An online brand sells small robots to people who write software for them at home, in class and in the lab. It wants a desktop companion robot: a white character with black details, a spectacled face with two unequal eyes, and two antennas. It sits on a turning body, looks at whoever speaks, answers aloud and shows its mood by moving. It carries its own computer, camera, microphones and speaker, and works with or without its mains adapter.

It travels by parcel post and is unpacked by people who will pick it up by the head and bend its antennas. Returned units must be repairable with a screwdriver. It stands on a dry indoor desk at 5 to 35 °C. It is a mid-priced product: cost counts, but lively, quiet movement sells it. Processes and suppliers are open.

| Need | Target or limit |
|---|---|
| Volume | 10,000 a year |
| Desk space, head level, antennas off | 180 x 180 mm at most |
| Height, head level, antennas off | 310 mm at most |
| Mass | 1.7 kg at most |
| Facing | any direction; half a turn within 1 s |
| Nod and sideways tilt, facing ahead of the body | at least 35° each way |
| Head rise and dip | at least 35 mm in all |
| Head sway, at mid-height | at least 15 mm each way |
| Each antenna | at least 90° outward from upright |
| Camera picture | at least 90° across |
| Sideways push on top of the head | 2 N without tipping |
| Lifting by the head | no damage |
| Parcel drop in its carton | 0.8 m, no damage |
| Battery | 1 h of quiet use |
| Adapter (given) | 7.3 V, 5 A, barrel plug 5.5 x 2.5 mm |
| Data (given) | USB-C socket at the rear |

---

## What the head has to do

Nod, tilt, turn, rise, and sway both ways make six freedoms. The head carries nothing but itself, about 0.32 kg by estimate. The harder loads come from people. Lifted by its head, the robot hangs at most 1.475 x 9.81 = 14.5 N on the neck. A 2 N push on the head, about 250 mm above the body's drive, gives 0.5 N m of tipping moment there.

## Three choices that set the layout

| Choice | Option | At the brief's limits | Result |
|---|---|---|---|
| Neck | Joints stacked in series | Six drives, three of them slides; the lowest carries the rest, and leads cross every joint | Out |
| | Three rods | Nod, tilt and rise, but no sway | Out |
| | Six cranks and rods | All six freedoms from six equal servos that stay in the body | Chosen |
| Body support | Servo horn alone | 0.5 N m on screws 8.5 mm apart is a couple of 59 N in a small plastic horn | Out |
| | Ring bearing, 85 x 110 x 13 | The same moment over 97.5 mm is 5 N | Chosen |
| Leads to the body | Slip ring | Endless turning, but it must pass 10 A and USB | Out |
| | Rolling loop | ±160°, and the head adds the rest | Chosen |

## Six cranks under an open neck

The upper balls lie on a radius of 30 mm, so a 40° tilt moves them about 30 x sin 40° = 19 mm up or down. A 40 mm crank and an 85 mm rod lift the level head 23 mm at 80°, and could lower it 50 mm. Lower balls and servos stand in three pairs, 120° apart.

At stall, a servo gives 0.52 / 0.040 = 13 N square to the crank. At 80° only 17° remains between crank and rod, and the rod force rises to 0.52 / (0.040 x sin 17°), about 45 N. That sizes rods, balls and cranks. The cap over the servos stops each crank at 81°, short of dead centre, when somebody lifts the robot by its head.

Ball joints set the tilt. The balls are bored for M2 screws, which allows a 3.1 mm neck and about 43° of swivel at the race. The range shrinks as the head turns against the body: at 45° of yaw, roll is 8°. The controller therefore turns the body after the head.

## What each drive must give

| Axis | Needed | Rated / stall |
|---|---|---|
| Body | 160° in 0.75 s at 0.19 N m, with all 1.475 kg taken at 80 mm radius (0.0094 kg m²) | 0.19 / 0.93 N m |
| Each crank | 3.1 N / 6 x 0.040 m = 0.02 N m, head level; over 0.1 N m beyond 32° of tilt, by estimate | 0.10 / 0.52 N m |
| Each antenna | 5.6 g of wire at 70 mm, 0.004 N m | 0.04 / 0.21 N m |

All nine are bought servos with driver, encoder and one case size. The body servo turns with the body; a 2 mm steel bracket holds its horn still. The carrier centres itself on that servo before its legs are screwed down, so servo and bearing don't fight.

## Power, signals and the leads that move

The battery lies in the foot, under the turntable. The computer sits in the head, where camera and microphones need only short flat cables. So only the supply pair and the USB lead cross the turning joint. They roll in a moulded channel between two cable ties. Stops at 165° catch a hand before the harness is taut. At the neck, the leads from below pass a 24 mm guide ring, those of the neck servos join them above it, and all bow enough for 25 mm of rise.

Stalled, the servos would draw 5.9 + 4.7 + 2.9 = 13.5 A at 5 V. Their limits are set to 11.6 A: 58 W, plus 15 W for the computer's rail. Adapter and battery together give at most 36.5 + 38.4 = 75 W, which leaves too little for converter losses. The controller therefore lowers the limits as the supply sags, most of all on one source alone.

## Face, voice and antennas

The camera looks out through the bridge of the spectacles; the eyes are smoked domes over dummy lenses. Four microphones under the crown each have a foam-sealed port. The speaker has a closed back box on the servo carrier and plays out through the open neck, so the shells need no grille.

Each antenna is 1.6 mm spring wire with a coil near its foot, which gives way to a hand. Its M3 stud lets it come off for the carton.

## Pieces at 10,000 a year

This volume pays for moulds and press tools.

| Pieces | Material | Process and what it asks |
|---|---|---|
| Shells, foot, spectacle frame, eye caps, camera cover, microphone seat, hubs | ABS | Moulded; walls mostly 1.4 to 2.2 mm, draft, thin ribs |
| Servo carrier, cap | PC | Moulded; stays firm beside warm servos |
| Turntable, retainer, neck ring, antenna holders and couplings | PC-ABS | Moulded; crush ribs on the turntable centre the bearing |
| Eye domes | PC | Moulded in polished steel, gate hidden |
| Cranks, horn bracket | steel DC01 | Stamped flat, then tapped |
| Rods | steel C45 | Ends upset and forged, eyes drilled |
| Balls; races | stainless steel 303; brass C260 | Turned; races staked over the balls |
| Antenna wire, ferrule, tip | spring steel, brass, TPE | Coiled; turned; moulded |
| Foot pad; seals and battery pad | rubber EPDM; foam | Die-cut |
| Power, controller and microphone boards | FR4 | Etched and reflowed |
| Servos, bearing, battery, computer, camera, speaker | various | Bought |

## Building it, and opening it again

Foot, power board and battery come first, then the lower shell with its bearing, the body servo and turntable, and the harness. The carrier, speaker, neck servos, cap and rods follow from above. The upper shell drops over them and takes four screws from below. The neck ring joins the rods to the head, whose leads plug in from the open front. The face closes it, and the antennas go on last.

For service, four screws inside the ring-shaped foot pad and the two at the USB socket free the foot, battery and power board. Four screws at the back open the head. All six cable ties are releasable, with straps 3.6 mm wide, as plain ones would have to be cut for work inside the body. Their heads are bigger, but those of the harness's two ties still pass each other 44.6 - 34.9 = 9.7 mm apart as the body turns. The upper one passes closer over the supply leads, where they rise from the foot: 44.6 - 41.7 = 2.9 mm. As these are laid by hand, the full turn must be tested for snagging.

## Check against the brief

| Target | Verdict |
|---|---|
| Volume | Not shown: moulds and press tools suit it, but the supply of 90,000 servos a year and the hours of assembly have to be settled |
| Desk space | Met: 155 x 158.5 mm; its corners sweep a circle of about 171 mm as the body turns |
| Height | Met: 278 mm |
| Mass | Met: 1.475 kg |
| Any direction | To be tested with the finger guard that the neck still needs: 160° of body plus 65° of head without it |
| Half turn in 1 s | To be tested: 0.75 s before friction and the motor's loss of torque at speed, while the head adds its 20° |
| Nod and tilt | To be tested with that guard: 40° without it; beyond 32° only briefly |
| Rise and dip | To be tested with the guard on: 23 mm up, and 20 mm down with the head's underside still above the rim beside it |
| Sway | To be tested with the guard on: 15 mm takes the cranks only from 28° to 46° |
| Antennas | Met: a full turn of the motor |
| Antennas bent by hand | To be tested, after the stress in coil and stud is worked out |
| Camera | To be tested: about 102° expected |
| Push | To be tested: 14.5 N x 48 mm / 302 mm = 2.3 N, head raised and mass central; how much a leaning head takes from this has yet to be calculated |
| Lifting by the head | To be tested: 2.4 N a rod when still, more when snatched |
| Parcel drop | To be tested, once the carton and its padding are designed |
| Battery | To be tested: 12.8 Wh allows 12.8 W for an hour |
| Adapter and data | Met: both sockets are in the rear panel |
| 5 to 35 °C | To be tested, with servos and computer working |
| Repair with a screwdriver | Met: screws open foot, body and head, and the six cable ties are released, not cut |
| Cost | Not costed: pieces, tools and assembly must be priced before release |
| Quiet movement | Open: the brief sets no noise limit, so the buyer must name one for the geared servos to be measured against |

I accept some weak spots. There are no brakes, so the head sinks when power goes. The neck is open to dust and fingers. The fingers I don't accept, with up to 45 N in a rod: before release, a removable guard that lets voice and air through must keep them out of cranks and rods. That need is missed so far: the model lacks the guard, and its material, its fastening and how it follows the head without being caught by a rod have to be worked out. Between head and rim, the controller must limit the force, by a rule that isn't in the model yet. As the head nears the rim, each neck servo may give at most 0.03 N m beyond what the free move takes, so a finger bears about 6 x 0.03 / 0.040 = 4.5 N; at that limit the head stops and draws back. This force, every head movement, voice and cooling must be tested with the guard on. With the head level, an antenna touches the body in the last 10° of its inward turn, and two antennas swung inward together can touch each other. The controller still needs limits against both. The only emergency stop is the power switch.

design.py (build123d, millimetres) builds the pieces and their assembly, and ends with product, the parts list, where each made piece names the folder of its shop programs. Its other words: bodies: what moves as one, the first standing still; joins: how the copies of a body hold; joints: a tree, each at 0 in the pose drawn; holds_by: the pair that keeps a setting, or hand, or load; loops: pins that close a linkage; cables: drawn only; order: each copy with the way it comes from, and how far; show: about six seconds of the product at work; yearly: how many are made in a year; spec: the ratings, loads, sizes and flows of such a product; drives: what moves each axis; tools: tool points with their payload. Part 1 of 3:

FILE: design.py
import math
from functools import cache

from build123d import *


# ---- Mouldings
WALL = 2.2  # shells
PLATE = 2  # inner mouldings
RIB = 1.4
DRAFT = 1
FINE_DRAFT = 0.6  # ribs, bosses and bores
LIP_HIGH, LIP_IN, LIP_PLAY = 2, 1.15, 0.15  # the step that locates two shells
SHUT_OFF = 3  # where steel shuts on steel
LEAD_IN = 0.4
CORNER, ROOT, SEAT_CORNER = 1, 0.5, 0.8  # inside radii: between walls, at the root of a rib or boss, and under a bearing's chamfer
PILOT = {2: 1.6, 2.6: 2.1}  # for thread-forming screws
CLEAR = {2: 2.3, 2.5: 2.8, 2.6: 2.9, 3: 3.4}
BOSS = {2: 4.6, 2.6: 5.8}
SUNK_D, SUNK_DEEP, SUNK_SCREW = 5, 1.1, 6  # countersink for ISO 7046 M2.5 x 6
CRUSH, CRUSH_HIGH = 0.02, 0.25  # crush ribs bite by the first and stand off their wall by the second
PILOT_DEEP, CORE_D = 8, 3.4  # a tall post is cored out from its other end
INSERT_LONG, HUB_INSERT = 4, 5.7  # brass inserts
TIE_WIDE, TIE_THICK, TIE_SPAN, TIE_PLAY, TIE_HEAD = 3.6, 1, 7.5, 0.4, (8, 6, 5.5)  # releasable cable ties
BOARD = 1.6

# ---- Foot
PAD_D, PAD_BORE, PAD_THICK = 96, 80, 1
FOOT_R, FOOT_FLARE, FOOT_TOP, FOOT_EDGE = 55.3, 26, 17.4, 1.5
FOOT_FLOOR = PAD_THICK + PLATE
PANEL_Y, PORT_Z = 50, 8.5
USB_X, USB_SCREWS = 15, 18  # USB-C panel socket, two countersunk M2.5 screws
JACK_X, JACK_Z, JACK_NOSE = -7, 8.5, 8  # barrel socket 5.5 x 2.5
SWITCH_X, SWITCH_Z, SWITCH_THROW, KNOB, KNOB_PROUD = -20.5, 7.5, 2, 3, 3
LAMP_X, LAMP_Z, LAMP_D = -28, 12.2, 3
JACK_BODY, SWITCH_BODY, LAMP_BODY = (9, 14.4, 11), (8.6, 4.4, 10), (4.6, 5, 4.6)
JACK_PINS, JACK_HOLE = [(0, -13.7), (0, -7.7), (4.7, -10.7)], 1.6  # centre pin, sleeve and shunt of a PJ-102, from its face
SWITCH_ROW, SWITCH_PITCH, SWITCH_LUGS, LUG_HOLE = -2.3, 2, 8.2, 1.5  # three terminals between two frame lugs
BATTERY = (67, 37, 20)  # two 18650 cells
BATTERY_Y, BATTERY_PLAY = -4, 0.5
POWER_Z = 15  # underside of the power board
POWER_OUTLINE = [(-24.5, 17), (9, 17), (9, 33), (27, 33), (27, 47.5), (-34, 47.5), (-34, 29.5), (-24.5, 29.5)]
PORT_FACE = max(y for _, y in POWER_OUTLINE)  # the parts under the power board end with its rear edge
POWER_SCREWS = [(-29.5, 33.5), (3, 36.8)]
BATTERY_PLUG, OUTLET_PLUG, THERMISTOR_PLUG = (-9, 22), (-16, 28.5), (2.4, 30.2)  # middle of the pins: two JST VH of 10 A, and a JST PH
SUPPLY_PITCH, SUPPLY_WIRE, SUPPLY_PLUG_HIGH = 3.96, 2.1, 16.5  # JST VH, AWG 18

# ---- Body bearing, 61817
BEARING_BORE, BEARING_D, BEARING_WIDE, BEARING_Z = 85, 110, 13, 20
BEARING_TOP = BEARING_Z + BEARING_WIDE
BEARING_LAND, SEAT_RIBS, SEAT_RIB_ARC, SEAT_CRUSH = 3, 18, 1, 0.04  # crush ribs centre both rings
TURNTABLE_Z = FOOT_FLOOR + BATTERY[2] + 1
TURNTABLE_SCREWS = [(s * x, y) for x, y in ((24, -27.5), (30, 19.7)) for s in (-1, 1)]  # from below; with the USB socket's two they free the foot, its battery and its board
TURNTABLE_BOSS, WELL_D, WELL_WALL = 6, 5.5, 1.5
WELL_TOP = TURNTABLE_Z - TURNTABLE_BOSS
BODY_TURN, STOP_ARC, STOP_PLAY = 160, 15, 1.3  # a lug on the turntable meets one on the retainer at 165 degrees each way
BRACKET, BRACKET_THICK, BRACKET_SPAN = (48, 18), 2, 36
BRACKET_Z = TURNTABLE_Z + PLATE
BRACKET_SCREWS = [(s * BRACKET_SPAN / 2, 0) for s in (-1, 1)]
LOOP_R, LOOP_START, LOOP_TURN, LOOP_END = 31.6, 15, -112, -20  # the harness rolls round the body servo between two ties
KERB_R, KERB_HIGH, FENCE_R, FENCE_THICK = 26.4, 4, 36.7, 1.2  # its channel
CHANNEL_FROM, CHANNEL_ARC = 150, 215

# ---- Body shells: side, front and back at the seam, and how far each draws in above and below it
BELLY_Z, SEAM_Z, BELLY_EDGE, BODY_FULL = 18, 70, 6, 2.5
BODY_HALF = (77.5, 81, 77.5)
BODY_IN_100_ABOVE = (15.5, 4.5, 24)
BODY_IN_50_BELOW = (9.5, 11, 8)
RIM = [(-90, 195), (-75, 191), (-58, 180), (-44, 163.5), (-29, 143.5), (-17, 139.5), (-5, 142.5), (20, 152), (40, 162), (62, 181)]  # y, z
FRONT_POST, REAR_POST = (30, -59.5), (37, 57)
POSTS = [(s * x, y) for x, y in (FRONT_POST, REAR_POST) for s in (-1, 1)]
WEB_TOP, STAY_TOP = (28.5, 34.5), SEAM_Z - 4  # up to here a front and a rear post are one with the wall, and then tied to it by a stay
POST_TOP, POST_BORE, LUG_D, LUG_HIGH = 100, 6, 7, 9
OVER_LUG, GUSSET_FROM, FRONT_STAY, REAR_STAY = 9, 0.3, 88, 50  # the room over a front lug, where its gusset starts, and the heights of the stays

# ---- Servos, Dynamixel X330
SERVO_WIDE, SERVO_LONG, SERVO_DEEP, SERVO_NOSE = 20, 34, 23, 9.5
HORN_D, HORN_HIGH, HORN_SUNK, HORN_CIRCLE = 16, 3, 2, 12
HORN_GRIP, HORN_CLEAR, HORN_MARK = 3, 2.1, 7.2  # the horn takes 3 of a screw; close holes centre what it carries; its zero mark
SERVO_HOLES = [(s * 8, y) for y in (7.5, -22.5) for s in (-1, 1)]  # 16 x 30
SERVO_BACK = HORN_HIGH + SERVO_DEEP
SOCKET_Y, SOCKET_Z = -9, 4 - SERVO_BACK  # JST EH on each side
HORN_HOLES = [Vector(HORN_CIRCLE / 2, 0).rotate(Axis.Z, 45 + 90 * k) for k in range(4)]

# ---- Neck: u runs outward through the middle of a pair of legs, v across it
PAIRS = (-30, 90, 210)
LEGS = [(pair, side) for pair in PAIRS for side in (-1, 1)]
SHAFT_Z, SHAFT_V, LOWER_U = 80, SERVO_WIDE / 2, 36.7
NECK_Z, UPPER_U, UPPER_V = 180, 29.2, 7
CRANK, CRANK_THICK, CRANK_HUB, CRANK_WIDE = 40, 2, 19, 9
CRANK_UP, CRANK_DOWN = 80, (-48, -70, -48, -48, -70, -48)
CRANK_STOP = 9.1  # width of the cap between two cranks, which stops them at 81 degrees, short of dead centre
# The head's envelope: at each yaw against the body, how far it may look up, look down and roll before a ball joint or the rim stops it.
# The controller turns the body after the head to stay inside it, and holds a tilt over 32 degrees only briefly, as that takes more than the rated torque.
HEAD_ENVELOPE = {0: (40, 40, 40), 10: (32, 36, 34), 20: (26, 30, 22), 30: (22, 24, 16), 45: (20, 18, 8), 65: (6, 14, 6)}
ROD, ROD_D, EYE_D, EYE_WIDE, COLLAR_D, COLLAR_END = 85, 3.8, 11.5, 2.6, 5.6, 9
RACE_D, RACE_WIDE, RACE_LIP, BALL_PLAY = 9.3, 2.2, 0.3, 0.06  # lip and play
EYE_SINK = (EYE_WIDE - RACE_WIDE) / 2 + RACE_LIP
BALL_D, BALL_NECK, BALL_BORE, BALL_FOOT, BALL_STAND, BALL_TOP, UPPER_STAND = 7, 3.1, 2.1, 4, 4.5, 3.5, 6.5  # bored for M2, whose thin neck gives the head its tilt
BALL_GROOVE, BALL_LEAD_IN = 0.5, 0.2  # radius of the neck, and chamfer of the bore
GROOVE_AT = Vector(BALL_NECK / 2 + BALL_GROOVE, -math.sqrt((BALL_D / 2 + BALL_GROOVE) ** 2 - (BALL_NECK / 2 + BALL_GROOVE) ** 2))
HORN_U = LOWER_U + BALL_STAND + CRANK_THICK
POCKET_U = HORN_U + HORN_HIGH + SERVO_DEEP / 2
POCKET = (SERVO_DEEP + 2 * CRUSH_HIGH, 2 * SERVO_WIDE + 2 * CRUSH_HIGH)
POCKET_WALL, POCKET_HIGH, POCKET_CORNER, SKIRT, SKIRT_THICK = 1.6, 9, 0.7, 5, 1.8
DECK_TOP = SHAFT_Z + SERVO_NOSE - SERVO_LONG
DECK_Z = DECK_TOP - PLATE
CAP_Z = SHAFT_Z + SERVO_NOSE
ARM_WIDE, ARM_RIB, CAP_RIB, GUIDE_BORE = 22, 4.5, 4, 24
ARM_RIB_V, ARM_RIB_FROM, POST_WEB = 9.6, (10, 26, 10), 4.6  # the carrier's ribs, and the webs that tie its posts to a wall
ARM_TIE_U, BUS_WIRE = 24, 1
DECK_HUB, ROOF_R, ROOF_FROM = 22, 36.5, 160  # in front, the deck roofs the harness's channel
NEST_PLAY, NEST_HIGH, LEG_CLEAR = 0.05, 2.5, 3.2  # the carrier centres itself on the body servo before its legs are screwed down
NEST_FENCE_Y = (0, 16.5)  # beside the servo's sockets
BODY_SERVO_TOP = BRACKET_Z + BRACKET_THICK + SERVO_BACK
LEG_U, LEG_BORE, COLUMN_U, COLUMN_V = 59, 5.5, 57, 25
SPEAKER_D, SPEAKER_HIGH, SPEAKER_EARS, SPEAKER_Y, SPEAKER_Z = 40, 18, 48, -12, 77
SPEAKER_SCREWS = [(0, SPEAKER_Y + s * SPEAKER_EARS / 2) for s in (-1, 1)]
CUP_BORE, CUP_WALL, SPEAKER_WIRE = 37.6, 1.8, 1.1  # the speaker's closed back box
SPEAKER_TAGS, LEAD_PITCH, LEAD_BEND = (13, -5), 2.8, 4  # the lead comes soldered on, with its plug
LEAD_SLOTS, LEAD_SLOT_WIDE, LEAD_SLOT_LONG = (25, 33), 1.2, 8  # bearings in the box's rim; the wires fill the slots and the flange closes them

# ---- Head, from the middle of the six upper balls
HEAD_HALF_WIDE, HEAD_HALF_HIGH, HEAD_Z, HEAD_FULL = 73, 46, 52.3, 4
HEAD_SEAM_Y, FACE_DEEP, BACK_DEEP = -16.5, 25, 59
FACE_CROWN, BACK_CROWN = (4, 2.2), (4.8, 4.8)  # how full each end is, across and along
BACK_IN = (1.5, 1, 10)  # how far side, top and underside draw in toward the back
HEAD_SCREWS = [(sx * 58, HEAD_Z + sz * 34.5) for sz in (-1, 1) for sx in (-1, 1)]
HEAD_JOIN_Y = HEAD_SEAM_Y + LIP_HIGH + LIP_PLAY
HEAD_RECESS, GATE_DIMPLE, GATE_PIP = 5.3, 4.6, 2.4
MOUTH_Y, MOUTH_WIDE, MOUTH_FLARE, MOUTH_SLOPE = (6.3, 16.7), 3.2, 5, 60  # a lower and an upper screw well open with a land of 0.6 in place of a feather edge
RING_R, RING_BOTTOM, RING_WALL, COLLAR_Z, COLLAR_TOP, COLLAR_PLAY = 26.5, -6, 4.2, 6.6, 19, 0.3
RING_FLAT, RING_BEVEL = UPPER_U - UPPER_STAND, 2.5
SADDLE, SADDLE_PLAY = (0.8, 6), 0.1  # the head rests on the feet of its balls while they are screwed on
TIE_POST, TIE_POST_Y, TIE_POST_TOP = (11, PLATE), 6, 3  # in the neck ring
NECK_SCREWS = [(s * x, y, z) for x, y, z in ((32, -8, 11), (24.5, 20, 15.5)) for s in (-1, 1)]  # x, y, height of the seat
CONTROLLER_Z, CONTROLLER, CONTROLLER_Y = 29, (112, 56), 5
MODULE, MODULE_HOLES, MODULE_STACK, MODULE_THICK = (40, 55), (33, 48), 3, 1.2  # Raspberry Pi CM4
MODULE_PLUGS, MODULE_PLUGS_Y = 34, -2.5  # between its two 100-pin connectors, and their middle
MODULE_SCREWS = [(sx * MODULE_HOLES[0] / 2, CONTROLLER_Y + sy * MODULE_HOLES[1] / 2) for sx in (-1, 1) for sy in (-1, 1)]
MODULE_Z = CONTROLLER_Z + BOARD + MODULE_STACK
CHIP_HIGH, SINK_HIGH, FAN, FAN_HIGH, FAN_HOLES = 2.4, 9, 30, 7, 24
PLUGS = {"camera": (33, -18.5), "microphones": (-33, -18.5), "fan": (-24.5, -13), "usb": (-46.5, -18), "inlet": (-49, -8), "speaker": (-40, -8),
         **{bus: (48.5, -17 + 5.4 * k) for k, bus in enumerate(("neck bus 1", "neck bus 2", "neck bus 3", "body bus", "antenna bus"))}}  # on top of the controller, behind the face
AERIAL, AERIAL_Z, AERIAL_PLUG = (18, 11, 0.4), 61, (8, -24.5)  # on the inside of the head's back, 10 from any metal; its U.FL socket on the computer
SINK_Z = MODULE_Z + MODULE_THICK
FAN_SCREWS = [(sx * FAN_HOLES / 2, sy * FAN_HOLES / 2) for sx in (-1, 1) for sy in (-1, 1)]

# ---- Face: x, rim, opening, dome and its rise for each eye
EYE_X, EYE_Z, EYE_SPLAY, RIM_Y = 31.7, 51.3, 4, -41.5
EYES = {"large": (-EYE_X, 43, 37.5, 40, 6), "small": (EYE_X, 35, 28.8, 30, 4.8)}
BRIDGE_HIGH, BRIDGE_Y, BRIDGE_THICK, WINDOW, FRAME_PLAY = 6.4, -42.3, 1.2, (8.2, 4.8), 0.15
WINDOW_SLOPE = 20  # the bars over and under the window thicken toward the lens, so that they fill
FRAME_Y, DOME_Y, DOME_WALL, EYE_CAP_WALL, EAR_REACH = -33.5, -38.2, 1.3, 1.6, 26
GATE_FLAT = 0.5  # on a dome's flange: room for the vestige of its gate
FRAME_BACK = FRAME_Y + PLATE
FRAME_SCREWS = [(x, EYE_Z + s * EAR_REACH) for x, *_ in EYES.values() for s in (-1, 1)]
LENS_THREAD, LENS_PITCH, LENS_BOSS = 12, 0.5, 4  # M12 x 0.5 lens mount
CAMERA_Y, CAMERA_BOARD, CAMERA_RISE, CAMERA_THICK, COVER_HIGH = -32.3, (25, 24), 2.5, 1.1, 4.6  # Camera Module 3 Wide, lying on its long side
CAMERA_HOLDER, CAMERA_LENS = (10.8, 10.8, 4.1), (7, 8.3)  # its focus motor, and its lens's diameter and height over the board
LENS_ROOM, CAMERA_PLAY = 7.8, 0.3  # the lens moves in a recess inside the face as it focuses; room beside board and cover
YOKE, YOKE_SLOT, YOKE_X, YOKE_BACK = (2 * EYE_X - 12, 31), 13, 2, CAMERA_Y - 1.8  # the plate that joins the rims behind the face
YOKE_FRONT = YOKE_BACK - PLATE
COVER = [side + 2 for side in CAMERA_BOARD]
EYE_CAP_FLAT = EYE_X - COVER[0] / 2 - CAMERA_PLAY  # the large eye's cap gives way to the camera
CAMERA_HOLES = [(s * 10.5, z) for z in (0, 12.5) for s in (-1, 1)]  # 21 x 12.5
CAMERA_PEG, *CAMERA_SCREWS = CAMERA_HOLES  # the large eye leaves no room for a screw in the first
CAMERA_SOCKET, CABLE_WAY = (19.6, 5.7, 2.75), 21  # 15 ways at 1 mm, on the lower edge
MIC_X, MIC_Y, MIC_PORT = (-36, -12, 12, 36), -20.5, 1.4
CHIMNEY_D, SEAL_BORE, SEAL_THICK, SEAL_GAP = 5.6, 1.6, 1.5, 1.05  # foam rings, squeezed by 30 %
MIC_Z, MIC_BOARD, MIC_BOARD_Y, MIC_SCREW_X = 88.5, (84, 12), -17.5, 24
SEAT_Y, SEAT_SCREW_X, SEAT_SCREW_Z = -26, 18, 82.5

# ---- Antennas
HUB_AT, HUB_SPLAY, HUB_LIFT, ANTENNA_LEAN = (55.4, 38, 73.7), 24, 6, 14.5
HUB_D, HUB_HIGH, HUB_GAP, HUB_HOLE, STEM_Z, STEM_TOP, STEM_D = 20, 12, 0.5, 4.6, 5.3, 12.5, 7
COUPLING_REACH, COUPLING_D, COUPLING_FLATS, COUPLING_IN = 13, 7.4, 5.6, 4
HOLDER_FOLD, HOLDER_SCREWS = 12, [(20, 55), (20, 76)]
FERRULE_D, FERRULE_HIGH, FERRULE_FLANGE, FERRULE_BORE = 3.8, 8.5, 5.5, 6
FERRULE_STUD, FERRULE_RELIEF, RELIEF_LONG = 5.5, 2.3, 1.2  # M3
WIRE_D, WIRE_BEND, COIL_R, COIL_PITCH, COIL_TURNS, COIL_START = 1.6, 1.6, 4, 2.65, 8.5, 38.5
ANTENNA_REACH, TIP_D, TIP_LONG, TIP_BORE, TIP_PLAY = 167.5, 3.6, 16.5, 14.5, 0.15
WIRE_START = STEM_TOP + FERRULE_HIGH - FERRULE_BORE
WIRE_END = ANTENNA_REACH - TIP_LONG + TIP_BORE

X, Y, Z = Vector(1, 0, 0), Vector(0, 1, 0), Vector(0, 0, 1)
ON_BASE = (Align.CENTER, Align.CENTER, Align.MIN)
HANGING = (Align.CENTER, Align.CENTER, Align.MAX)
CUT = Mode.SUBTRACT


def tan(degrees):
    return math.tan(math.radians(degrees))


def neck(pair, u, v, z=0):
    """A point in the frame of one pair of legs."""
    return Vector(u, v, z).rotate(Axis.Z, pair)


def peg(at, way, long, d, draft=0.0):
    """A round boss or core that starts with diameter d, and widens by its draft."""
    plane = Plane(at, z_dir=way)
    return Solid.make_cone(d / 2, d / 2 + long * tan(draft), long, plane) if draft else Solid.make_cylinder(d / 2, long, plane)


def pilot(at, way, deep, d):
    """A hole with a lead-in at its mouth; one for a thread-forming screw has draft."""
    return peg(at, way, deep, d, -FINE_DRAFT * (d in PILOT.values())).fuse(peg(at, way, LEAD_IN, d + 2 * LEAD_IN, -45))


def countersink(at, way):
    """The hole of a countersunk M2.5 screw, through a plate."""
    return peg(at, way, SUNK_DEEP, SUNK_D, -45).fuse(peg(at, way, PLATE + 0.5, CLEAR[2.5]))


def arc_of(profile, start, arc):
    """A profile of (radius, height) turned about the body's axis, from one bearing through so many degrees."""
    return Solid.revolve(Face(Wire.make_polygon([neck(start, r, 0, z) for r, z in profile])), arc, Axis.Z)


def seat_ribs(r, way, root, mouth):
    """Crush ribs that bite on a bearing ring of radius r, outward (way 1) or inward (-1); their crests are straight, with a lead-in at the seat's mouth."""
    crest, wall, start = r + way * SEAT_CRUSH, r - way * 3 * CRUSH_HIGH, mouth + math.copysign(2, root - mouth)
    profile = [(wall, root), (crest, root), (crest, start), (wall, mouth)]
    return [arc_of(profile, (k + 0.25) * 360 / SEAT_RIBS, SEAT_RIB_ARC) for k in range(SEAT_RIBS)]


def stop_lug(bearing, inner, outer):
    return arc_of([(inner, BEARING_TOP), (outer, BEARING_TOP), (outer, BEARING_TOP + PLATE), (inner, BEARING_TOP + PLATE)], bearing - STOP_ARC / 2, STOP_ARC)


def hollow(part, edge):
    """Whether two faces of the part meet at that edge in a sharp inside corner."""
    at = edge @ 0.5
    normals = [face.normal_at(at) for face in part.faces() if edge in face.edges()]
    return len(normals) == 2 and normals[0].get_angle(normals[1]) > 30 and part.is_inside(at + (normals[0] - normals[1]).normalized() * 0.02)


def roots(part, z):
    """The sharp inside corners that lie level at height z."""
    return ShapeList(edge for edge in part.edges() if all(abs((edge @ t).Z - z) < 0.01 for t in (0, 0.5, 1)) and hollow(part, edge))


def upright_roots(part, high):
    """The sharp inside corners that rise by so much or more."""
    return ShapeList(edge for edge in part.edges() if abs((edge @ 1 - edge @ 0).Z) >= high and hollow(part, edge))


def floor_rounded(room, r):
    """A pocket's room, with a radius round its floor."""
    return room.fillet(r, room.faces().sort_by(Axis.Z)[0].edges())


def rib(at, high, long, along):
    """An upright rib with draft and a rounded root; at is the middle of its foot."""
    blade = slab(at, Z, high, (long, RIB), 0, -FINE_DRAFT, along).fuse(slab(at, -Z, ROOT, (long + 2.4 * ROOT, RIB + 2.4 * ROOT), across=along))
    return blade.fillet(ROOT, roots(blade, at.Z))


def post_core(foot, top):
    return peg(foot, Z, top - PILOT_DEEP - PLATE - Vector(foot).Z, CORE_D, -FINE_DRAFT)


def slab(at, way, long, size, r=0.0, draft=0.0, across=X):
    """A rectangle with round corners, drawn out along way; it widens by its draft."""
    rims = []
    for rise in (0, long):
        grow = rise * tan(draft)
        rim = Wire.make_rect(size[0] + 2 * grow, size[1] + 2 * grow)
        rims.append(Plane(at, across, way).offset(rise) * (rim.fillet_2d(r + grow, rim.vertices()) if r else rim))
    return Solid.make_loft(rims, ruled=True)


def tie_way(tie):
    """Two slots through a plate, and a groove between them that takes the back of a cable tie."""
    slot = (TIE_THICK + TIE_PLAY, TIE_WIDE + TIE_PLAY)
    slots = [slab((s * (TIE_SPAN + slot[0]) / 2, 0, -TIE_THICK), Z, PLATE, slot) for s in (-1, 1)]
    return [tie * cut for cut in (*slots, slab((0, 0, 0), -Z, TIE_THICK, (TIE_SPAN, slot[1])))]


def oval(plane, half, low, high, full):
    """A rounded square, half wide to each side, from low to high; full is 2 for an ellipse."""
    points = []
    for k in range(32):
        s, c = math.sin(k * math.tau / 32), math.cos(k * math.tau / 32)
        reach = (abs(s) ** full + abs(c) ** full) ** (-1 / full)
        points.append(plane.from_local_coords((half * reach * s, (high + low) / 2 - (high - low) / 2 * reach * c)))
    return Wire([Edge.make_spline(points, periodic=True, parameters=list(range(33)))])


def body_sizes(z, inset=0.0):
    """Side, front and back of the body at height z, inset from its skin."""
    pulls, span = (BODY_IN_100_ABOVE, 100) if z > SEAM_Z else (BODY_IN_50_BELOW, 50)
    way = abs(z - SEAM_Z)
    return [half - pull * (way / span) ** 2 - way * tan(DRAFT) - inset * math.hypot(1, 2 * pull * way / span**2) for half, pull in zip(BODY_HALF, pulls)]


def body_section(z, inset=0.0, edge=0.0, like=None):
    side, front, back = (size - edge for size in body_sizes(z if like is None else like, inset))
    return oval(Plane.XY.offset(z), side, -front, back, BODY_FULL)


@cache
def belly(inset=0.0):
    """The body below its seam."""
    r, floor = BELLY_EDGE - inset, BELLY_Z + min(inset, BEARING_Z - BELLY_Z)
    edge = [body_section(floor + r * (1 - math.cos(math.radians(a))), inset, r * (1 - math.sin(math.radians(a)))) for a in range(6, 91, 14)]
    flank = [body_section(floor + r + (SEAM_Z - floor - r) * k / 5, inset) for k in range(1, 6)]
    edge[0] = edge[0].moved(Location((0, 0, floor - edge[0].center().Z)))
    skins = [*Shell.make_loft(edge).faces(), *Shell.make_loft([edge[-1], *flank]).faces()]
    return Solid(Shell([Face(edge[0]), *skins, Face(flank[-1])]))


@cache
def chest(inset=0.0):
    """The body above its seam, before the rim is cut."""
    return Solid.make_loft([body_section(SEAM_Z + (RIM[0][1] - SEAM_Z) * k / 6, inset) for k in range(7)])


def body_step(inset, low, high, draft=0.0):
    return Solid.make_loft([body_section(z, inset, -(z - SEAM_Z) * tan(draft), SEAM_Z) for z in (low, high)], ruled=True)


def over_rim():
    """All that lies above the rim of the upper shell."""
    line = [Vector(-100, y, z) for y, z in RIM]
    corners = [line[-1], Vector(-100, 100, line[-1].Z), Vector(-100, 100, 260), Vector(-100, line[0].Y, 260), line[0]]
    rim = Wire([Edge.make_spline(line), *(Edge.make_line(a, b) for a, b in zip(corners, corners[1:]))])
    return Solid.extrude(Face(rim), X * 200)


def head_section(y, side, top, under, size=1.0):
    middle, half = HEAD_Z + (top - under) / 2, (top + under) / 2 * size
    return oval(Plane((0, y, 0), X, -Y), side * size, middle - half, middle + half, HEAD_FULL)


@cache
def head_half(way, inset=0.0):
    """The head ahead of its seam (way -1) or behind it (way 1)."""
    deep, (across, along), pulls = (BACK_DEEP, BACK_CROWN, BACK_IN) if way > 0 else (FACE_DEEP, FACE_CROWN, (0, 0, 0))
    deep -= inset
    sizes = [(1 - t**along) ** (1 / across) for t in ((0, 0.14, 0.28, 0.42, 0.54, 0.65, 0.74, 0.81) if way > 0 else (0, 0.16, 0.32, 0.47, 0.6))]
    sizes += [0.87, 0.82, 0.76, 0.69, 0.61, 0.52, 0.42, 0.3]
    sections = []
    for size in sizes:
        t = (1 - size**across) ** (1 / along)
        halves = [half - inset - pull * t * t - t * deep * tan(DRAFT) for half, pull in zip((HEAD_HALF_WIDE, HEAD_HALF_HIGH, HEAD_HALF_HIGH), pulls)]
        sections.append(head_section(HEAD_SEAM_Y + way * deep * t / (1 - sizes[-1] ** across) ** (1 / along), *halves, size))
    return Solid.make_loft(sections)


def head_step(inset, start, end, draft=0.0):
    insets = [(y, inset - (y - HEAD_SEAM_Y) * tan(draft)) for y in (start, end)]
    return Solid.make_loft([head_section(y, HEAD_HALF_WIDE - i, HEAD_HALF_HIGH - i, HEAD_HALF_HIGH - i) for y, i in insets], ruled=True)


def crank_angle(pair, side, ball):
    """Degrees above level at which a crank puts its rod on that upper ball."""
    p = ball.rotate(Axis.Z, -pair)
    u, v, z = p.X - LOWER_U, side * p.Y - SHAFT_V, p.Z - SHAFT_Z
    return math.degrees(math.atan2(z, v) - math.acos((u * u + v * v + z * z + CRANK**2 - ROD**2) / (2 * CRANK * math.hypot(v, z))))


def poles(plug, turn=0):
    """Pin 1 (plus, the red lead) and pin 2 (minus, the black lead) of a JST VH."""
    return [Vector(plug) + Vector(s * SUPPLY_PITCH / 2, 0).rotate(Axis.Z, turn) for s in (-1, 1)]


def hub_plane(side):
    """The underside of an antenna's hub in the head, z along its axis; side -1 is the robot's right."""
    axis = Y.rotate(Axis.X, HUB_LIFT).rotate(Axis.Z, -side * HUB_SPLAY)
    return Plane((side * HUB_AT[0], *HUB_AT[1:]), Z.cross(axis), axis)


UPPER_BALLS = [neck(pair, UPPER_U, side * UPPER_V, NECK_Z) for pair, side in LEGS]
CRANK_AT = crank_angle(*LEGS[0], UPPER_BALLS[0])
CARRIER_SCREWS = [neck(pair, LEG_U, side * SHAFT_V) for pair, side in LEGS]
CAP_SCREWS = [neck(pair, COLUMN_U, side * COLUMN_V) for pair, side in LEGS]
CARRIER_POSTS = [p + Z * CAP_Z for p in CAP_SCREWS] + [Vector(x, y, SPEAKER_Z) for x, y in SPEAKER_SCREWS]
RETAINER_SCREWS = [neck(pair + 60, math.hypot(LEG_U, SHAFT_V), 0) for pair in PAIRS]
LOOP_TIES = [Plane(neck(a, LOOP_R, 0, z), neck(a, 1, 0), way) for a, z, way in ((LOOP_START, TURNTABLE_Z + TIE_THICK, Z), (LOOP_END, DECK_TOP - TIE_THICK, -Z))]
BATTERY_POLES, OUTLET_POLES, INLET_POLES = poles(BATTERY_PLUG, 90), poles(OUTLET_PLUG), poles(PLUGS["inlet"])
PANEL = Plane((0, PANEL_Y, PORT_Z), -X, Y.rotate(Axis.X, -DRAFT))


# ================================================================ Foot
def foot_bowl(inset=0.0):
    """A flaring bowl with a flat at the rear for the ports."""
    r = FOOT_R + (PAD_THICK + inset) * tan(FOOT_FLARE) - inset * math.hypot(1, tan(FOOT_FLARE))
    bowl = peg((0, 0, PAD_THICK + inset), Z, FOOT_TOP - PAD_THICK - inset, 2 * r, FOOT_FLARE)
    return bowl.split(PANEL.offset(-inset), Keep.BOTTOM)


def port_holes():
    """The openings of the rear panel."""
    inside = PANEL_Y - PLATE - 0.5
    return [
        slab((USB_X, inside, PORT_Z), Y, 4, (9.4, 3.6), 1.6),
        *[countersink(PANEL.from_local_coords((s * USB_SCREWS / 2 - USB_X, 0)), -PANEL.z_dir) for s in (-1, 1)],
        peg((JACK_X, inside, JACK_Z), Y, 4, JACK_NOSE + 0.4),
        slab((SWITCH_X, inside, SWITCH_Z), Y, 4, (KNOB + SWITCH_THROW + 0.8, KNOB + 0.6), 0.4),
        peg((LAMP_X, inside, LAMP_Z), Y, 4, LAMP_D + 0.3),
    ]


def foot_wells():
    """The ways of the four screws that go up into the turntable."""
    return [peg((x, y, WELL_TOP - PLATE), -Z, WELL_TOP - PLATE - PAD_THICK, WELL_D, FINE_DRAFT).fuse(peg((x, y, WELL_TOP), -Z, PLATE, CLEAR[2.6])) for x, y in TURNTABLE_SCREWS]


def make_foot():
    shoulder, spread = BEARING_BORE / 2 + 0.6, (BEARING_Z - FOOT_FLOOR) * tan(FINE_DRAFT)
    with BuildPart() as foot:
        add(foot_bowl())
        fillet(foot.edges().group_by(Axis.Z)[0], FOOT_EDGE)
        add(foot_bowl(PLATE), mode=CUT)
        fillet(roots(foot.part, FOOT_FLOOR), CORNER)
        with BuildSketch(Plane((0, 0, 0), neck(150, 1, 0), neck(60, 1, 0))):  # shoulder for the bearing's inner ring
            Polygon((shoulder - spread, FOOT_FLOOR), (shoulder + RIB + spread, FOOT_FLOOR), (shoulder + RIB, BEARING_Z), (shoulder, BEARING_Z), align=None)
        revolve(axis=Axis.Z, revolution_arc=250)
        add([peg(neck(a, shoulder + RIB / 2, 0, BEARING_Z), -Z, BEARING_Z - FOOT_FLOOR, 2.4, FINE_DRAFT) for a in (150, 40)])
        bay = [size / 2 + BATTERY_PLAY + RIB / 2 for size in BATTERY[:2]]
        fences = [fence for s in (-1, 1) for fence in ((s * bay[0], 0, (RIB, 20)), (0, s * bay[1], (30, RIB)))]
        add([slab((x, BATTERY_Y + y, FOOT_FLOOR + 7), -Z, 7, size, 0.4, FINE_DRAFT) for x, y, size in fences])  # battery bay
        for places, top, d in ((TURNTABLE_SCREWS, WELL_TOP, WELL_D + 2 * WELL_WALL), (POWER_SCREWS, POWER_Z, BOSS[2.6])):
            add([peg((x, y, top), -Z, top - FOOT_FLOOR, d, FINE_DRAFT) for x, y in places])
        fillet(roots(foot.part, FOOT_FLOOR), ROOT)
        add([pilot((x, y, POWER_Z), -Z, POWER_Z - FOOT_FLOOR, PILOT[2.6]) for x, y in POWER_SCREWS], mode=CUT)
        add(port_holes() + foot_wells(), mode=CUT)
    return foot.part


def make_foot_pad():
    with BuildPart() as pad:
        with BuildSketch():
            Circle(PAD_D / 2)
            Circle(PAD_BORE / 2, mode=CUT)
        extrude(amount=PAD_THICK)
    return pad.part


BATTERY_PAD = (50, 8, 1.5)  # squeezed by a third


def make_battery_pad():
    with BuildPart() as pad:
        with BuildSketch():
            RectangleRounded(*BATTERY_PAD[:2], 2)
        extrude(amount=BATTERY_PAD[2])
    return pad.part


def make_power_board():
    with BuildPart() as board:
        with BuildSketch() as outline:
            Polygon(*POWER_OUTLINE, align=None)
            fillet(outline.vertices(), 1)
            with Locations(*POWER_SCREWS):
                Circle(CLEAR[2.6] / 2, mode=CUT)
            with Locations((JACK_X, PORT_FACE)), Locations(*JACK_PINS):
                Circle(JACK_HOLE / 2, mode=CUT)
            with Locations((SWITCH_X, PORT_FACE + SWITCH_ROW)), GridLocations(SWITCH_LUGS, 0, 2, 1):
                Circle(LUG_HOLE / 2, mode=CUT)
        extrude(amount=BOARD)
    return board.part


def turntable_pilots():
    return [pilot((x, y, WELL_TOP), Z, PILOT_DEEP - 1, PILOT[2.6]) for x, y in TURNTABLE_SCREWS]


def channel_wall(r, thick, top):
    """A wall of the harness's channel; its ends have draft too."""
    spread, ends = (top - BRACKET_Z) * tan(FINE_DRAFT), (CHANNEL_FROM, CHANNEL_FROM + CHANNEL_ARC)
    wall = arc_of([(r - spread, BRACKET_Z), (r + thick + spread, BRACKET_Z), (r + thick, top), (r, top)], CHANNEL_FROM, CHANNEL_ARC)
    return wall.cut(*[slab(neck(a, r, 0, BRACKET_Z), Z, top - BRACKET_Z, (8, 0.6), 0, 2 * DRAFT, neck(a, 1, 0)) for a in ends])


def make_turntable():
    """The fixed cup that holds the bearing's inner ring down on the foot, and guides the harness."""
    r, floor, spread = BEARING_BORE / 2, TURNTABLE_Z + PLATE, (BEARING_TOP - TURNTABLE_Z) * tan(FINE_DRAFT)
    with BuildPart() as cup:
        with BuildSketch(Plane.XZ):
            wall = r - CRUSH_HIGH
            Polygon((0, TURNTABLE_Z), (wall - spread - LEAD_IN, TURNTABLE_Z), (wall - spread, TURNTABLE_Z + LEAD_IN), (wall, BEARING_TOP), (r + BEARING_LAND, BEARING_TOP),
                    (r + BEARING_LAND, BEARING_TOP + PLATE), (wall - PLATE, BEARING_TOP + PLATE), (wall - PLATE - spread, floor), (0, floor), align=None)
        revolve(axis=Axis.Z)
        fillet(roots(cup.part, floor) + roots(cup.part, BEARING_TOP), SEAT_CORNER)
        add(seat_ribs(r, 1, BEARING_TOP, TURNTABLE_Z + LEAD_IN))
        add(stop_lug(90, r, BEARING_D / 2 - BEARING_LAND - STOP_PLAY))
        add([channel_wall(KERB_R, FENCE_THICK, floor + KERB_HIGH), channel_wall(FENCE_R, FENCE_THICK, DECK_Z - 1)])
        add([peg((x, y, TURNTABLE_Z), -Z, TURNTABLE_BOSS, BOSS[2.6], -FINE_DRAFT) for x, y in TURNTABLE_SCREWS])
        fillet(roots(cup.part, floor) + roots(cup.part, TURNTABLE_Z), ROOT)
        add([countersink((x, y, TURNTABLE_Z), Z) for x, y in BRACKET_SCREWS] + turntable_pilots() + tie_way(LOOP_TIES[0]), mode=CUT)
        with BuildSketch(Plane.XY.offset(TURNTABLE_Z)):
            Circle(HORN_CIRCLE / 2 + 2.5)  # room for the horn's screws
            add(rounded_outline([(26, 11, 3), (26, 36, 13), (-26, 36, 13), (-26, 11, 3)]))  # way for the cables
        extrude(amount=PLATE + SEAT_CORNER, mode=CUT)
    return cup.part


def horn_bracket_outline():
    """Corners and their radii."""
    return [(sx * BRACKET[0] / 2, sy * BRACKET[1] / 2, 6) for sx, sy in ((1, -1), (1, 1), (-1, 1), (-1, -1))]


def rounded_outline(corners):
    """A face through corners (x, y, radius)."""
    face = Face(Wire.make_polygon([(x, y, 0) for x, y, _ in corners]))
    for x, y, r in corners:
        face = face.fillet_2d(r, [face.vertices().sort_by_distance((x, y, 0))[0]])
    return face


def make_horn_bracket():
    """Holds the body servo's horn still, so that its case turns the body; two countersunk screws centre it on the bearing's axis."""
    with BuildPart() as bracket:
        with BuildSketch():
            add(rounded_outline(horn_bracket_outline()))
            with Locations(*HORN_HOLES):
                Circle(HORN_CLEAR / 2, mode=CUT)
            with Locations(*BRACKET_SCREWS):
                Circle(2.5 / 2, mode=CUT)  # M2.5
        extrude(amount=BRACKET_THICK)
    return bracket.part


# ================================================================ Body
def post_bores():
    """The wells that the four shell screws go up."""
    return [peg((x, y, POST_TOP - PLATE), -Z, POST_TOP - BELLY_Z, POST_BORE, FINE_DRAFT) for x, y in POSTS]


def posts(wall):
    return [peg((x, y, POST_TOP - PLATE + wall), -Z, POST_TOP - BELLY_Z, POST_BORE + 2 * wall * 0.8, FINE_DRAFT) for x, y in POSTS]

def make_lower_shell():
    r, spread = BEARING_D / 2 + CRUSH_HIGH, BEARING_WIDE * tan(FINE_DRAFT)
    bosses = CARRIER_SCREWS + RETAINER_SCREWS
    stays = [slab(Vector(x, y, STAY_TOP) + to_wall(x, y) * 10, -Z, STAY_TOP - WEB_TOP[y > 0] + 0.3, (16, 1), 0, FINE_DRAFT, to_wall(x, y)) for x, y in POSTS]
    webs = [slab(Vector(x, y, WEB_TOP[y > 0]) + to_wall(x, y) * 6, -Z, WEB_TOP[y > 0] - BELLY_Z, (12, 9), 0, DRAFT, to_wall(x, y)) for x, y in POSTS]
    with BuildPart() as shell:
        add(belly())
        add(body_step(LIP_IN, SEAM_Z, SEAM_Z + LIP_HIGH, -DRAFT))
        add([belly(WALL), body_step(WALL, SEAM_Z, SEAM_Z + LIP_HIGH)], mode=CUT)
        with BuildSketch(Plane.XZ):  # seat of the bearing's outer ring
            top = BEARING_TOP - 0.1
            Polygon((r, BEARING_Z), (r + PLATE + 2 * spread, BEARING_Z), (r + PLATE + spread, top), (r + spread + LEAD_IN, top), (r + spread, top - LEAD_IN), align=None)
        revolve(axis=Axis.Z)
        fillet(roots(shell.part, BEARING_Z), SEAT_CORNER)
        add(seat_ribs(BEARING_D / 2, -1, BEARING_Z, top - LEAD_IN))
        add([peg(p + Z * BEARING_TOP, -Z, BEARING_WIDE + 0.3, BOSS[2.6] + 0.4, FINE_DRAFT) for p in bosses])
        within = belly(WALL / 2).fuse(body_step(WALL, SEAM_Z, POST_TOP + 1))
        add([post.fuse(stay) & within for post, stay in zip(posts(PLATE), stays)])
        fillet(upright_roots(shell.part, 30), ROOT)
        add([web & within for web in webs])
        add([pilot(p + Z * BEARING_TOP, -Z, BEARING_WIDE - 2, PILOT[2.6]) for p in bosses], mode=CUT)
        add(post_bores() + [peg((x, y, POST_TOP), -Z, PLATE, CLEAR[3]) for x, y in POSTS], mode=CUT)
        add(peg((0, 0, BELLY_Z), Z, BEARING_Z - BELLY_Z, BEARING_D - 2 * BEARING_LAND), mode=CUT)
    return shell.part


def make_bearing_retainer():
    with BuildPart() as ring:
        with BuildSketch() as outline:
            Circle(BEARING_D / 2 + 4.5)
            with Locations(*CARRIER_SCREWS, *RETAINER_SCREWS):
                Circle(4.5)
            fillet([v for v in outline.vertices() if abs(Vector(v).length - BEARING_D / 2 - 4.5) < 0.01 and abs(v.Y) > 0.01], 2)
            Circle(BEARING_D / 2 - BEARING_LAND, mode=CUT)
            with Locations(*CARRIER_SCREWS, *RETAINER_SCREWS):
                Circle(CLEAR[2.6] / 2, mode=CUT)
        extrude(amount=PLATE)
        add(stop_lug(-90, BEARING_BORE / 2 + BEARING_LAND + STOP_PLAY, BEARING_D / 2).moved(Location(-Z * BEARING_TOP)))
    return ring.part


def to_wall(x, y):
    """The way from a screw post to the nearest wall."""
    return Vector(math.copysign(tan(30), x), math.copysign(1, y)).normalized()


def over_front_lugs():
    """What is open from above, over the two front lugs; it widens like a shut-off, and still passes the rim."""
    return [slab(Vector(x, y, POST_TOP + LUG_HIGH) + to_wall(x, y) * (GUSSET_FROM - OVER_LUG / 2), Z, FRONT_STAY, (OVER_LUG, OVER_LUG), 2, SHUT_OFF, to_wall(x, y)) for x, y in POSTS if y < 0]


def front_lug(x, y):
    """A boss that is pointed toward the wall; its point runs on up the stay as a gusset."""
    rims = []
    for rise in (0, FRONT_STAY - 1):
        r = LUG_D / 2 + rise * tan(FINE_DRAFT)
        tip = r * math.sqrt(2)
        drop = rounded_outline([(tip, 0, 0.3), (0, tip, r - 0.2), (-tip, 0, r - 0.2), (0, -tip, r - 0.2)])
        rims.append(Plane((x, y, POST_TOP + rise), to_wall(x, y), Z) * drop.outer_wire())
    return Solid.make_loft(rims, ruled=True)


def make_upper_shell():
    front, rear = POSTS[:2], POSTS[2:]
    stays = [slab(Vector(x, y, POST_TOP) + to_wall(x, y) * 13, Z, high, (22, 1.1), 0, FINE_DRAFT, to_wall(x, y)) for places, high in ((front, FRONT_STAY), (rear, REAR_STAY)) for x, y in places]
    bosses = [front_lug(x, y) for x, y in front] + [peg((x, y, POST_TOP), Z, 60, LUG_D, FINE_DRAFT) for x, y in rear]
    with BuildPart() as shell:
        add(chest())
        add(chest(WALL), mode=CUT)
        add([stay & chest(WALL / 2) for stay in stays])
        fillet(upright_roots(shell.part, 30), ROOT)
        add([boss & chest(WALL / 3) for boss in bosses])
        add(over_front_lugs(), mode=CUT)
        add(body_step(LIP_IN - LIP_PLAY, SEAM_Z, SEAM_Z + LIP_HIGH + LIP_PLAY, -DRAFT), mode=CUT)
        add([pilot((x, y, POST_TOP), Z, INSERT_LONG, 4) for x, y in POSTS], mode=CUT)
        add([peg((x, y, POST_TOP + INSERT_LONG), Z, deep, 3.8, -FINE_DRAFT) & chest(WALL - 0.2) for places, deep in ((front, 3), (rear, 34)) for x, y in places], mode=CUT)
        add(over_rim(), mode=CUT)
    return shell.part


def servo_nest():
    """The room of the body servo's back, under the deck and a little way into it."""
    return slab((0, SERVO_LONG / 2 - SERVO_NOSE, BODY_SERVO_TOP), -Z, BODY_SERVO_TOP - DECK_Z, (SERVO_WIDE + 2 * NEST_PLAY, SERVO_LONG + 2 * NEST_PLAY), 1)


def nest_fences():
    """Short walls round the body servo's back, whose slant leads it in."""
    side, ends, middle = (SERVO_WIDE + RIB) / 2 + NEST_PLAY, (SERVO_LONG + RIB) / 2 + NEST_PLAY, SERVO_LONG / 2 - SERVO_NOSE
    fences = [(s * side, y, (RIB, 4)) for s in (-1, 1) for y in NEST_FENCE_Y] + [(0, middle + s * ends, (8, RIB)) for s in (-1, 1)]
    return [slab((x, y, DECK_Z), -Z, NEST_HIGH, size, 0, -5) for x, y, size in fences]


def pocket_ribs(pair):
    """Crush ribs round a pair of neck servos: a straight crest between drafted flanks, and a lead-in at the top."""
    high, u, v = POCKET_HIGH - 2.5, SERVO_DEEP / 2 - CRUSH, SERVO_WIDE - CRUSH
    crests = [(su * u, sv * SHAFT_V * k, neck(pair, su, 0)) for su in (-1, 1) for sv in (-1, 1) for k in (0.5, 1.5)] + [(su * 7, sv * v, neck(pair, 0, sv)) for su in (-1, 1) for sv in (-1, 1)]
    rings = ((0, 0.8, 0), (high, 0.4, 0), (high + 1.8, 0.4, 2 * CRUSH_HIGH))  # height, radius, and how far behind the crest
    return [Solid.make_loft([Wire.make_circle(r, Plane(neck(pair, POCKET_U + du, dv, DECK_TOP + z) + out * (r + back), out, Z)) for z, r, back in rings], ruled=True) for du, dv, out in crests]


def lead_way(bearing):
    """The way of a speaker wire out of the back box: up at 45 degrees beside the basket, and close under the edge of the flange."""
    return Axis(neck(bearing, SPEAKER_D / 2, 0, SPEAKER_Z - LEAD_SLOT_WIDE / math.sqrt(2)) + Y * SPEAKER_Y, neck(bearing, 1, 0, 1))


def lead_slot(bearing):
    """A round-bottomed slot in the back box's rim, into which a wire is laid from above."""
    way = lead_way(bearing)
    return [peg(way.position - way.direction * LEAD_SLOT_LONG / 2, way.direction, LEAD_SLOT_LONG, LEAD_SLOT_WIDE),
            slab(way.position, neck(bearing, -1, 0, 1), LEAD_SLOT_LONG / 2, (LEAD_SLOT_LONG, LEAD_SLOT_WIDE), 0, 2 * DRAFT, way.direction)]


def make_servo_carrier():
    """Three pockets for pairs of neck servos, on a deck that carries the body servo below and the speaker's back box above."""
    box = [size + 2 * POCKET_WALL for size in POCKET]
    reach, leg_foot, cup_high = POCKET_U - POCKET[0] / 2 - POCKET_WALL / 2, BEARING_TOP + PLATE, SPEAKER_Z - DECK_TOP
    with BuildPart() as carrier:
        with BuildSketch(Plane.XY.offset(DECK_Z)):
            Circle(DECK_HUB)
            with PolarLocations(reach / 2, 3, PAIRS[0]):
                Rectangle(reach, ARM_WIDE)
            with Locations((0, SPEAKER_SCREWS[0][1] / 2)):
                SlotCenterToCenter(-SPEAKER_SCREWS[0][1], 9, rotation=90)
        extrude(amount=PLATE)
        add(arc_of([(DECK_HUB - 1, DECK_Z), (ROOF_R, DECK_Z), (ROOF_R, DECK_TOP), (DECK_HUB - 1, DECK_TOP)], ROOF_FROM, 360 - ROOF_FROM))
        add(peg((0, SPEAKER_Y, SPEAKER_Z), -Z, cup_high, CUP_BORE + 2 * CUP_WALL, FINE_DRAFT))
        fillet(roots(carrier.part, DECK_TOP), CUP_WALL / 2)
        add([slab(neck(pair, POCKET_U, 0, DECK_Z), Z, PLATE + POCKET_HIGH, box, 2.5, -FINE_DRAFT, neck(pair, 1, 0)) for pair in PAIRS])
        add([peg(p + Z * leg_foot, Z, DECK_Z - leg_foot, LEG_BORE + 3.2, FINE_DRAFT) for p in CARRIER_SCREWS])
        fillet(roots(carrier.part, DECK_TOP) + roots(carrier.part, DECK_Z), POCKET_WALL / 2)
        add([rib(neck(pair, (reach + start) / 2, side * ARM_RIB_V, DECK_TOP), ARM_RIB, reach - start, neck(pair, 1, 0)) for pair, start in zip(PAIRS, ARM_RIB_FROM) for side in (-1, 1)])
        add([slab((0, SPEAKER_Y + s * (CUP_BORE / 2 + CUP_WALL), SPEAKER_Z), -Z, cup_high, (POST_WEB, 3), 0, FINE_DRAFT) for s in (-1, 1)])
        add([slab(neck(pair, COLUMN_U, side * box[1] / 2, DECK_Z), Z, POCKET_HIGH, (POST_WEB, 3), 0, -FINE_DRAFT, neck(pair, 1, 0)) for pair, side in LEGS])
        add([peg(top, -Z, top.Z - DECK_Z, BOSS[2.6] + 0.4, FINE_DRAFT) for top in CARRIER_POSTS] + nest_fences())
        for pair in PAIRS:
            add(floor_rounded(slab(neck(pair, POCKET_U, 0, DECK_TOP), Z, POCKET_HIGH, POCKET, POCKET_CORNER, FINE_DRAFT, neck(pair, 1, 0)), POCKET_WALL / 4), mode=CUT)
            add(slab(neck(pair, POCKET_U, 0, DECK_TOP + POCKET_HIGH - LEAD_IN), Z, LEAD_IN, POCKET, POCKET_CORNER, 45, neck(pair, 1, 0)), mode=CUT)
            add(pocket_ribs(pair))
        add([floor_rounded(peg((0, SPEAKER_Y, SPEAKER_Z), -Z, cup_high, CUP_BORE, -FINE_DRAFT), CUP_WALL / 2), servo_nest()], mode=CUT)
        add([cut for bearing in LEAD_SLOTS for cut in lead_slot(bearing)], mode=CUT)
        add([peg(p + Z * (leg_foot + PLATE), Z, DECK_TOP - leg_foot - PLATE, LEG_BORE, FINE_DRAFT) for p in CARRIER_SCREWS], mode=CUT)
        add([peg(p + Z * leg_foot, Z, PLATE, LEG_CLEAR) for p in CARRIER_SCREWS], mode=CUT)
        add([pilot(top, -Z, PILOT_DEEP, PILOT[2.6]) for top in CARRIER_POSTS], mode=CUT)
        add([post_core((top.X, top.Y, DECK_Z), top.Z) for top in CARRIER_POSTS], mode=CUT)
        add([peg((x, -y, DECK_Z), Z, PLATE, CLEAR[2]) for x, y in SERVO_HOLES] + tie_way(LOOP_TIES[1]), mode=CUT)
    return carrier.part


def skirt_screws(pair):
    """Where the upper, outer case hole of each servo lies behind the cap's skirt."""
    across, up = SERVO_HOLES[1]
    return [neck(pair, POCKET_U + SERVO_DEEP / 2 + SKIRT_THICK, side * (SHAFT_V + across), up - SERVO_NOSE) for side in (-1, 1)]


def make_servo_cap():
    """Three arms that hold the neck servos down and stop their cranks, round a ring that guides the cables."""
    box, top = [size + 2 * POCKET_WALL for size in POCKET], PLATE
    with BuildPart() as cap:
        with BuildSketch():
            Circle(GUIDE_BORE / 2 + PLATE + 1)
            with PolarLocations(POCKET_U / 2, 3, PAIRS[0]):
                Rectangle(POCKET_U, TIE_SPAN)
            with PolarLocations(POCKET_U, 3, PAIRS[0]):
                RectangleRounded(*box, 1)
            with PolarLocations(HORN_U, 3, PAIRS[0]):
                RectangleRounded(10, CRANK_STOP, 1)
            with PolarLocations(COLUMN_U, 3, PAIRS[0]):
                SlotCenterToCenter(2 * COLUMN_V, 8, rotation=90)
        extrude(amount=PLATE)
        add(peg((0, 0, top), Z, CAP_RIB, GUIDE_BORE + 2 * PLATE, -DRAFT))
        add([slab(neck(pair, POCKET_U / 2 + 10, 0, top), Z, CAP_RIB, (POCKET_U - 4, PLATE - 0.2), 0, -DRAFT, neck(pair, 1, 0)) for pair in PAIRS])
        for pair in PAIRS:  # skirts at the back and sides of each pair; each servo is screwed to the back one
            out = neck(pair, 1, 0)
            add(slab(out * (POCKET_U + (SERVO_DEEP + SKIRT_THICK) / 2), -Z, SKIRT, (SKIRT_THICK, box[1] - 1.6), 0, -FINE_DRAFT, out))
            for at in skirt_screws(pair):
                add([peg(at, -out, SKIRT_THICK, CLEAR[2]), slab(at - out * SKIRT_THICK / 2, -Z, SKIRT, (SKIRT_THICK, CLEAR[2]), 0, DRAFT, out)], mode=CUT)
            add([slab(neck(pair, POCKET_U + u, side * (POCKET[1] + POCKET_WALL) / 2), -Z, SKIRT, (4.5, POCKET_WALL), 0, -DRAFT, out) for side in (-1, 1) for u in (-8, 7)])
        add(peg((0, 0, 0), Z, top + CAP_RIB, GUIDE_BORE, DRAFT), mode=CUT)
        add([peg(p, Z, PLATE, CLEAR[2.6]) for p in CAP_SCREWS], mode=CUT)
    return cap.part


# ================================================================ Neck
def crank_outline():
    """Corners and their radii."""
    hub, arm = CRANK_HUB / 2, CRANK_WIDE / 2
    half = [(-hub, -hub, hub - 0.5), (3.5, -hub, hub - 0.5), (13, -arm, 8), (CRANK + arm, -arm, arm - 0.5)]
    return half + [(x, -y, r) for x, y, r in reversed(half)]


def make_crank():
    with BuildPart() as crank:
        with BuildSketch():
            add(rounded_outline(crank_outline()))
            with Locations(*HORN_HOLES):
                Circle(HORN_CLEAR / 2, mode=CUT)
            with Locations((HORN_MARK, 0)):
                Circle(HORN_CLEAR / 2, mode=CUT)  # the horn's zero mark shows in it
            with Locations((CRANK, 0)):
                Circle(2 / 2, mode=CUT)  # M2
        extrude(amount=CRANK_THICK)
    return crank.part


def rod_forging(thick):
    """The rod before its eyes are bored; thick is their width."""
    with BuildPart() as rod:
        with BuildSketch():
            neck_start = EYE_D / 2 - 1
            Polygon((neck_start, 0), (ROD - neck_start, 0), (ROD - neck_start, COLLAR_D / 2), (ROD - COLLAR_END, ROD_D / 2), (COLLAR_END, ROD_D / 2), (neck_start, COLLAR_D / 2), align=None)
        revolve(axis=Axis.X)
        with Locations((0, 0, 0), (ROD, 0, 0)):
            Sphere(EYE_D / 2, rotation=(0, 0, 90))
        flat = [(-EYE_D, thick / 2), (EYE_D / 2, thick / 2), (COLLAR_END, ROD_D / 2 + 0.2), (COLLAR_END, EYE_D), (-EYE_D, EYE_D)]
        for x, way in ((0, 1), (ROD, -1)):  # the flats of each eye run out on its collar
            with BuildSketch(Plane.XZ):
                for s in (-1, 1):
                    Polygon(*[(x + way * dx, s * z) for dx, z in flat][:: s * way], align=None)
            extrude(amount=EYE_D, both=True, mode=CUT)
    return rod.part


def make_rod():
    with BuildPart() as rod:
        add(rod_forging(EYE_WIDE))
        with Locations((0, 0, 0), (ROD, 0, 0)):
            Cylinder(RACE_D / 2, EYE_D, mode=CUT)
        add([peg((x, 0, s * (EYE_WIDE / 2 - EYE_SINK)), Z * s, EYE_SINK, RACE_D, 45) for x in (0, ROD) for s in (-1, 1)], mode=CUT)  # countersinks for the race's lips
    return rod.part


def make_ball_race():
    """A brass ring with a turned lip on one side; one stroke stakes the other side into the rod's eye and closes it over the ball."""
    with BuildPart() as race:
        Cylinder(RACE_D / 2, RACE_WIDE)
        add([peg((0, 0, s * (RACE_WIDE / 2 - RACE_LIP)), Z * s, RACE_LIP, RACE_D, 45) for s in (-1, 1)])
        Sphere((BALL_D + BALL_PLAY) / 2, mode=CUT)
    return race.part


def link_ball(stand):
    """A ball on a narrow neck, which leaves its race 43 degrees of swivel each way."""
    shoulder, waist = (BALL_NECK / 2, math.sqrt(BALL_D**2 - BALL_NECK**2) / 2), GROOVE_AT.normalized() * (BALL_D / 2)
    foot = (BALL_FOOT / 2, GROOVE_AT.Y - math.sqrt(BALL_GROOVE**2 - (GROOVE_AT.X - BALL_FOOT / 2) ** 2))
    with BuildPart() as ball:
        with BuildSketch(Plane.XZ):
            with BuildLine():
                Polyline(shoulder, (BALL_NECK / 2, BALL_TOP), (BALL_BORE / 2 + BALL_LEAD_IN, BALL_TOP), (BALL_BORE / 2, BALL_TOP - BALL_LEAD_IN), (BALL_BORE / 2, -stand), (BALL_FOOT / 2, -stand), foot)
                ThreePointArc(foot, GROOVE_AT - X * BALL_GROOVE, waist)
                ThreePointArc(waist, (BALL_D / 2, 0), shoulder)
            make_face()
        revolve(axis=Axis.Z)
    return ball.part


def make_lower_ball():
    return link_ball(BALL_STAND)


def make_upper_ball():
    return link_ball(UPPER_STAND)


def collar(play, low, high, draft=0.0):
    """The top of the neck ring, which closes the slot in the underside of the head."""
    rims = []
    for z in (low, high):
        r = RING_R + play + (z - low) * tan(draft)
        corner = r + HEAD_SEAM_Y
        rims.append(rounded_outline([(r, -r, corner), (r, r, r - 0.5), (-r, r, r - 0.5), (-r, -r, corner)]).outer_wire().moved(Location((0, 0, z))))
    return Solid.make_loft(rims, ruled=True)


def neck_ring_bore(grow=0.0):
    """The way for the cables, with a flat behind each pair of balls."""
    high, flat = COLLAR_Z + PLATE - RING_BOTTOM, RING_FLAT - RING_WALL + grow
    bore = peg((0, 0, RING_BOTTOM), Z, high, 2 * (RING_R - 2.6 + grow), DRAFT)
    return bore.cut(*[slab(neck(pair, flat + 10, 0, RING_BOTTOM), Z, high, (20, 40), 0, -FINE_DRAFT, neck(pair, 1, 0)) for pair in PAIRS])
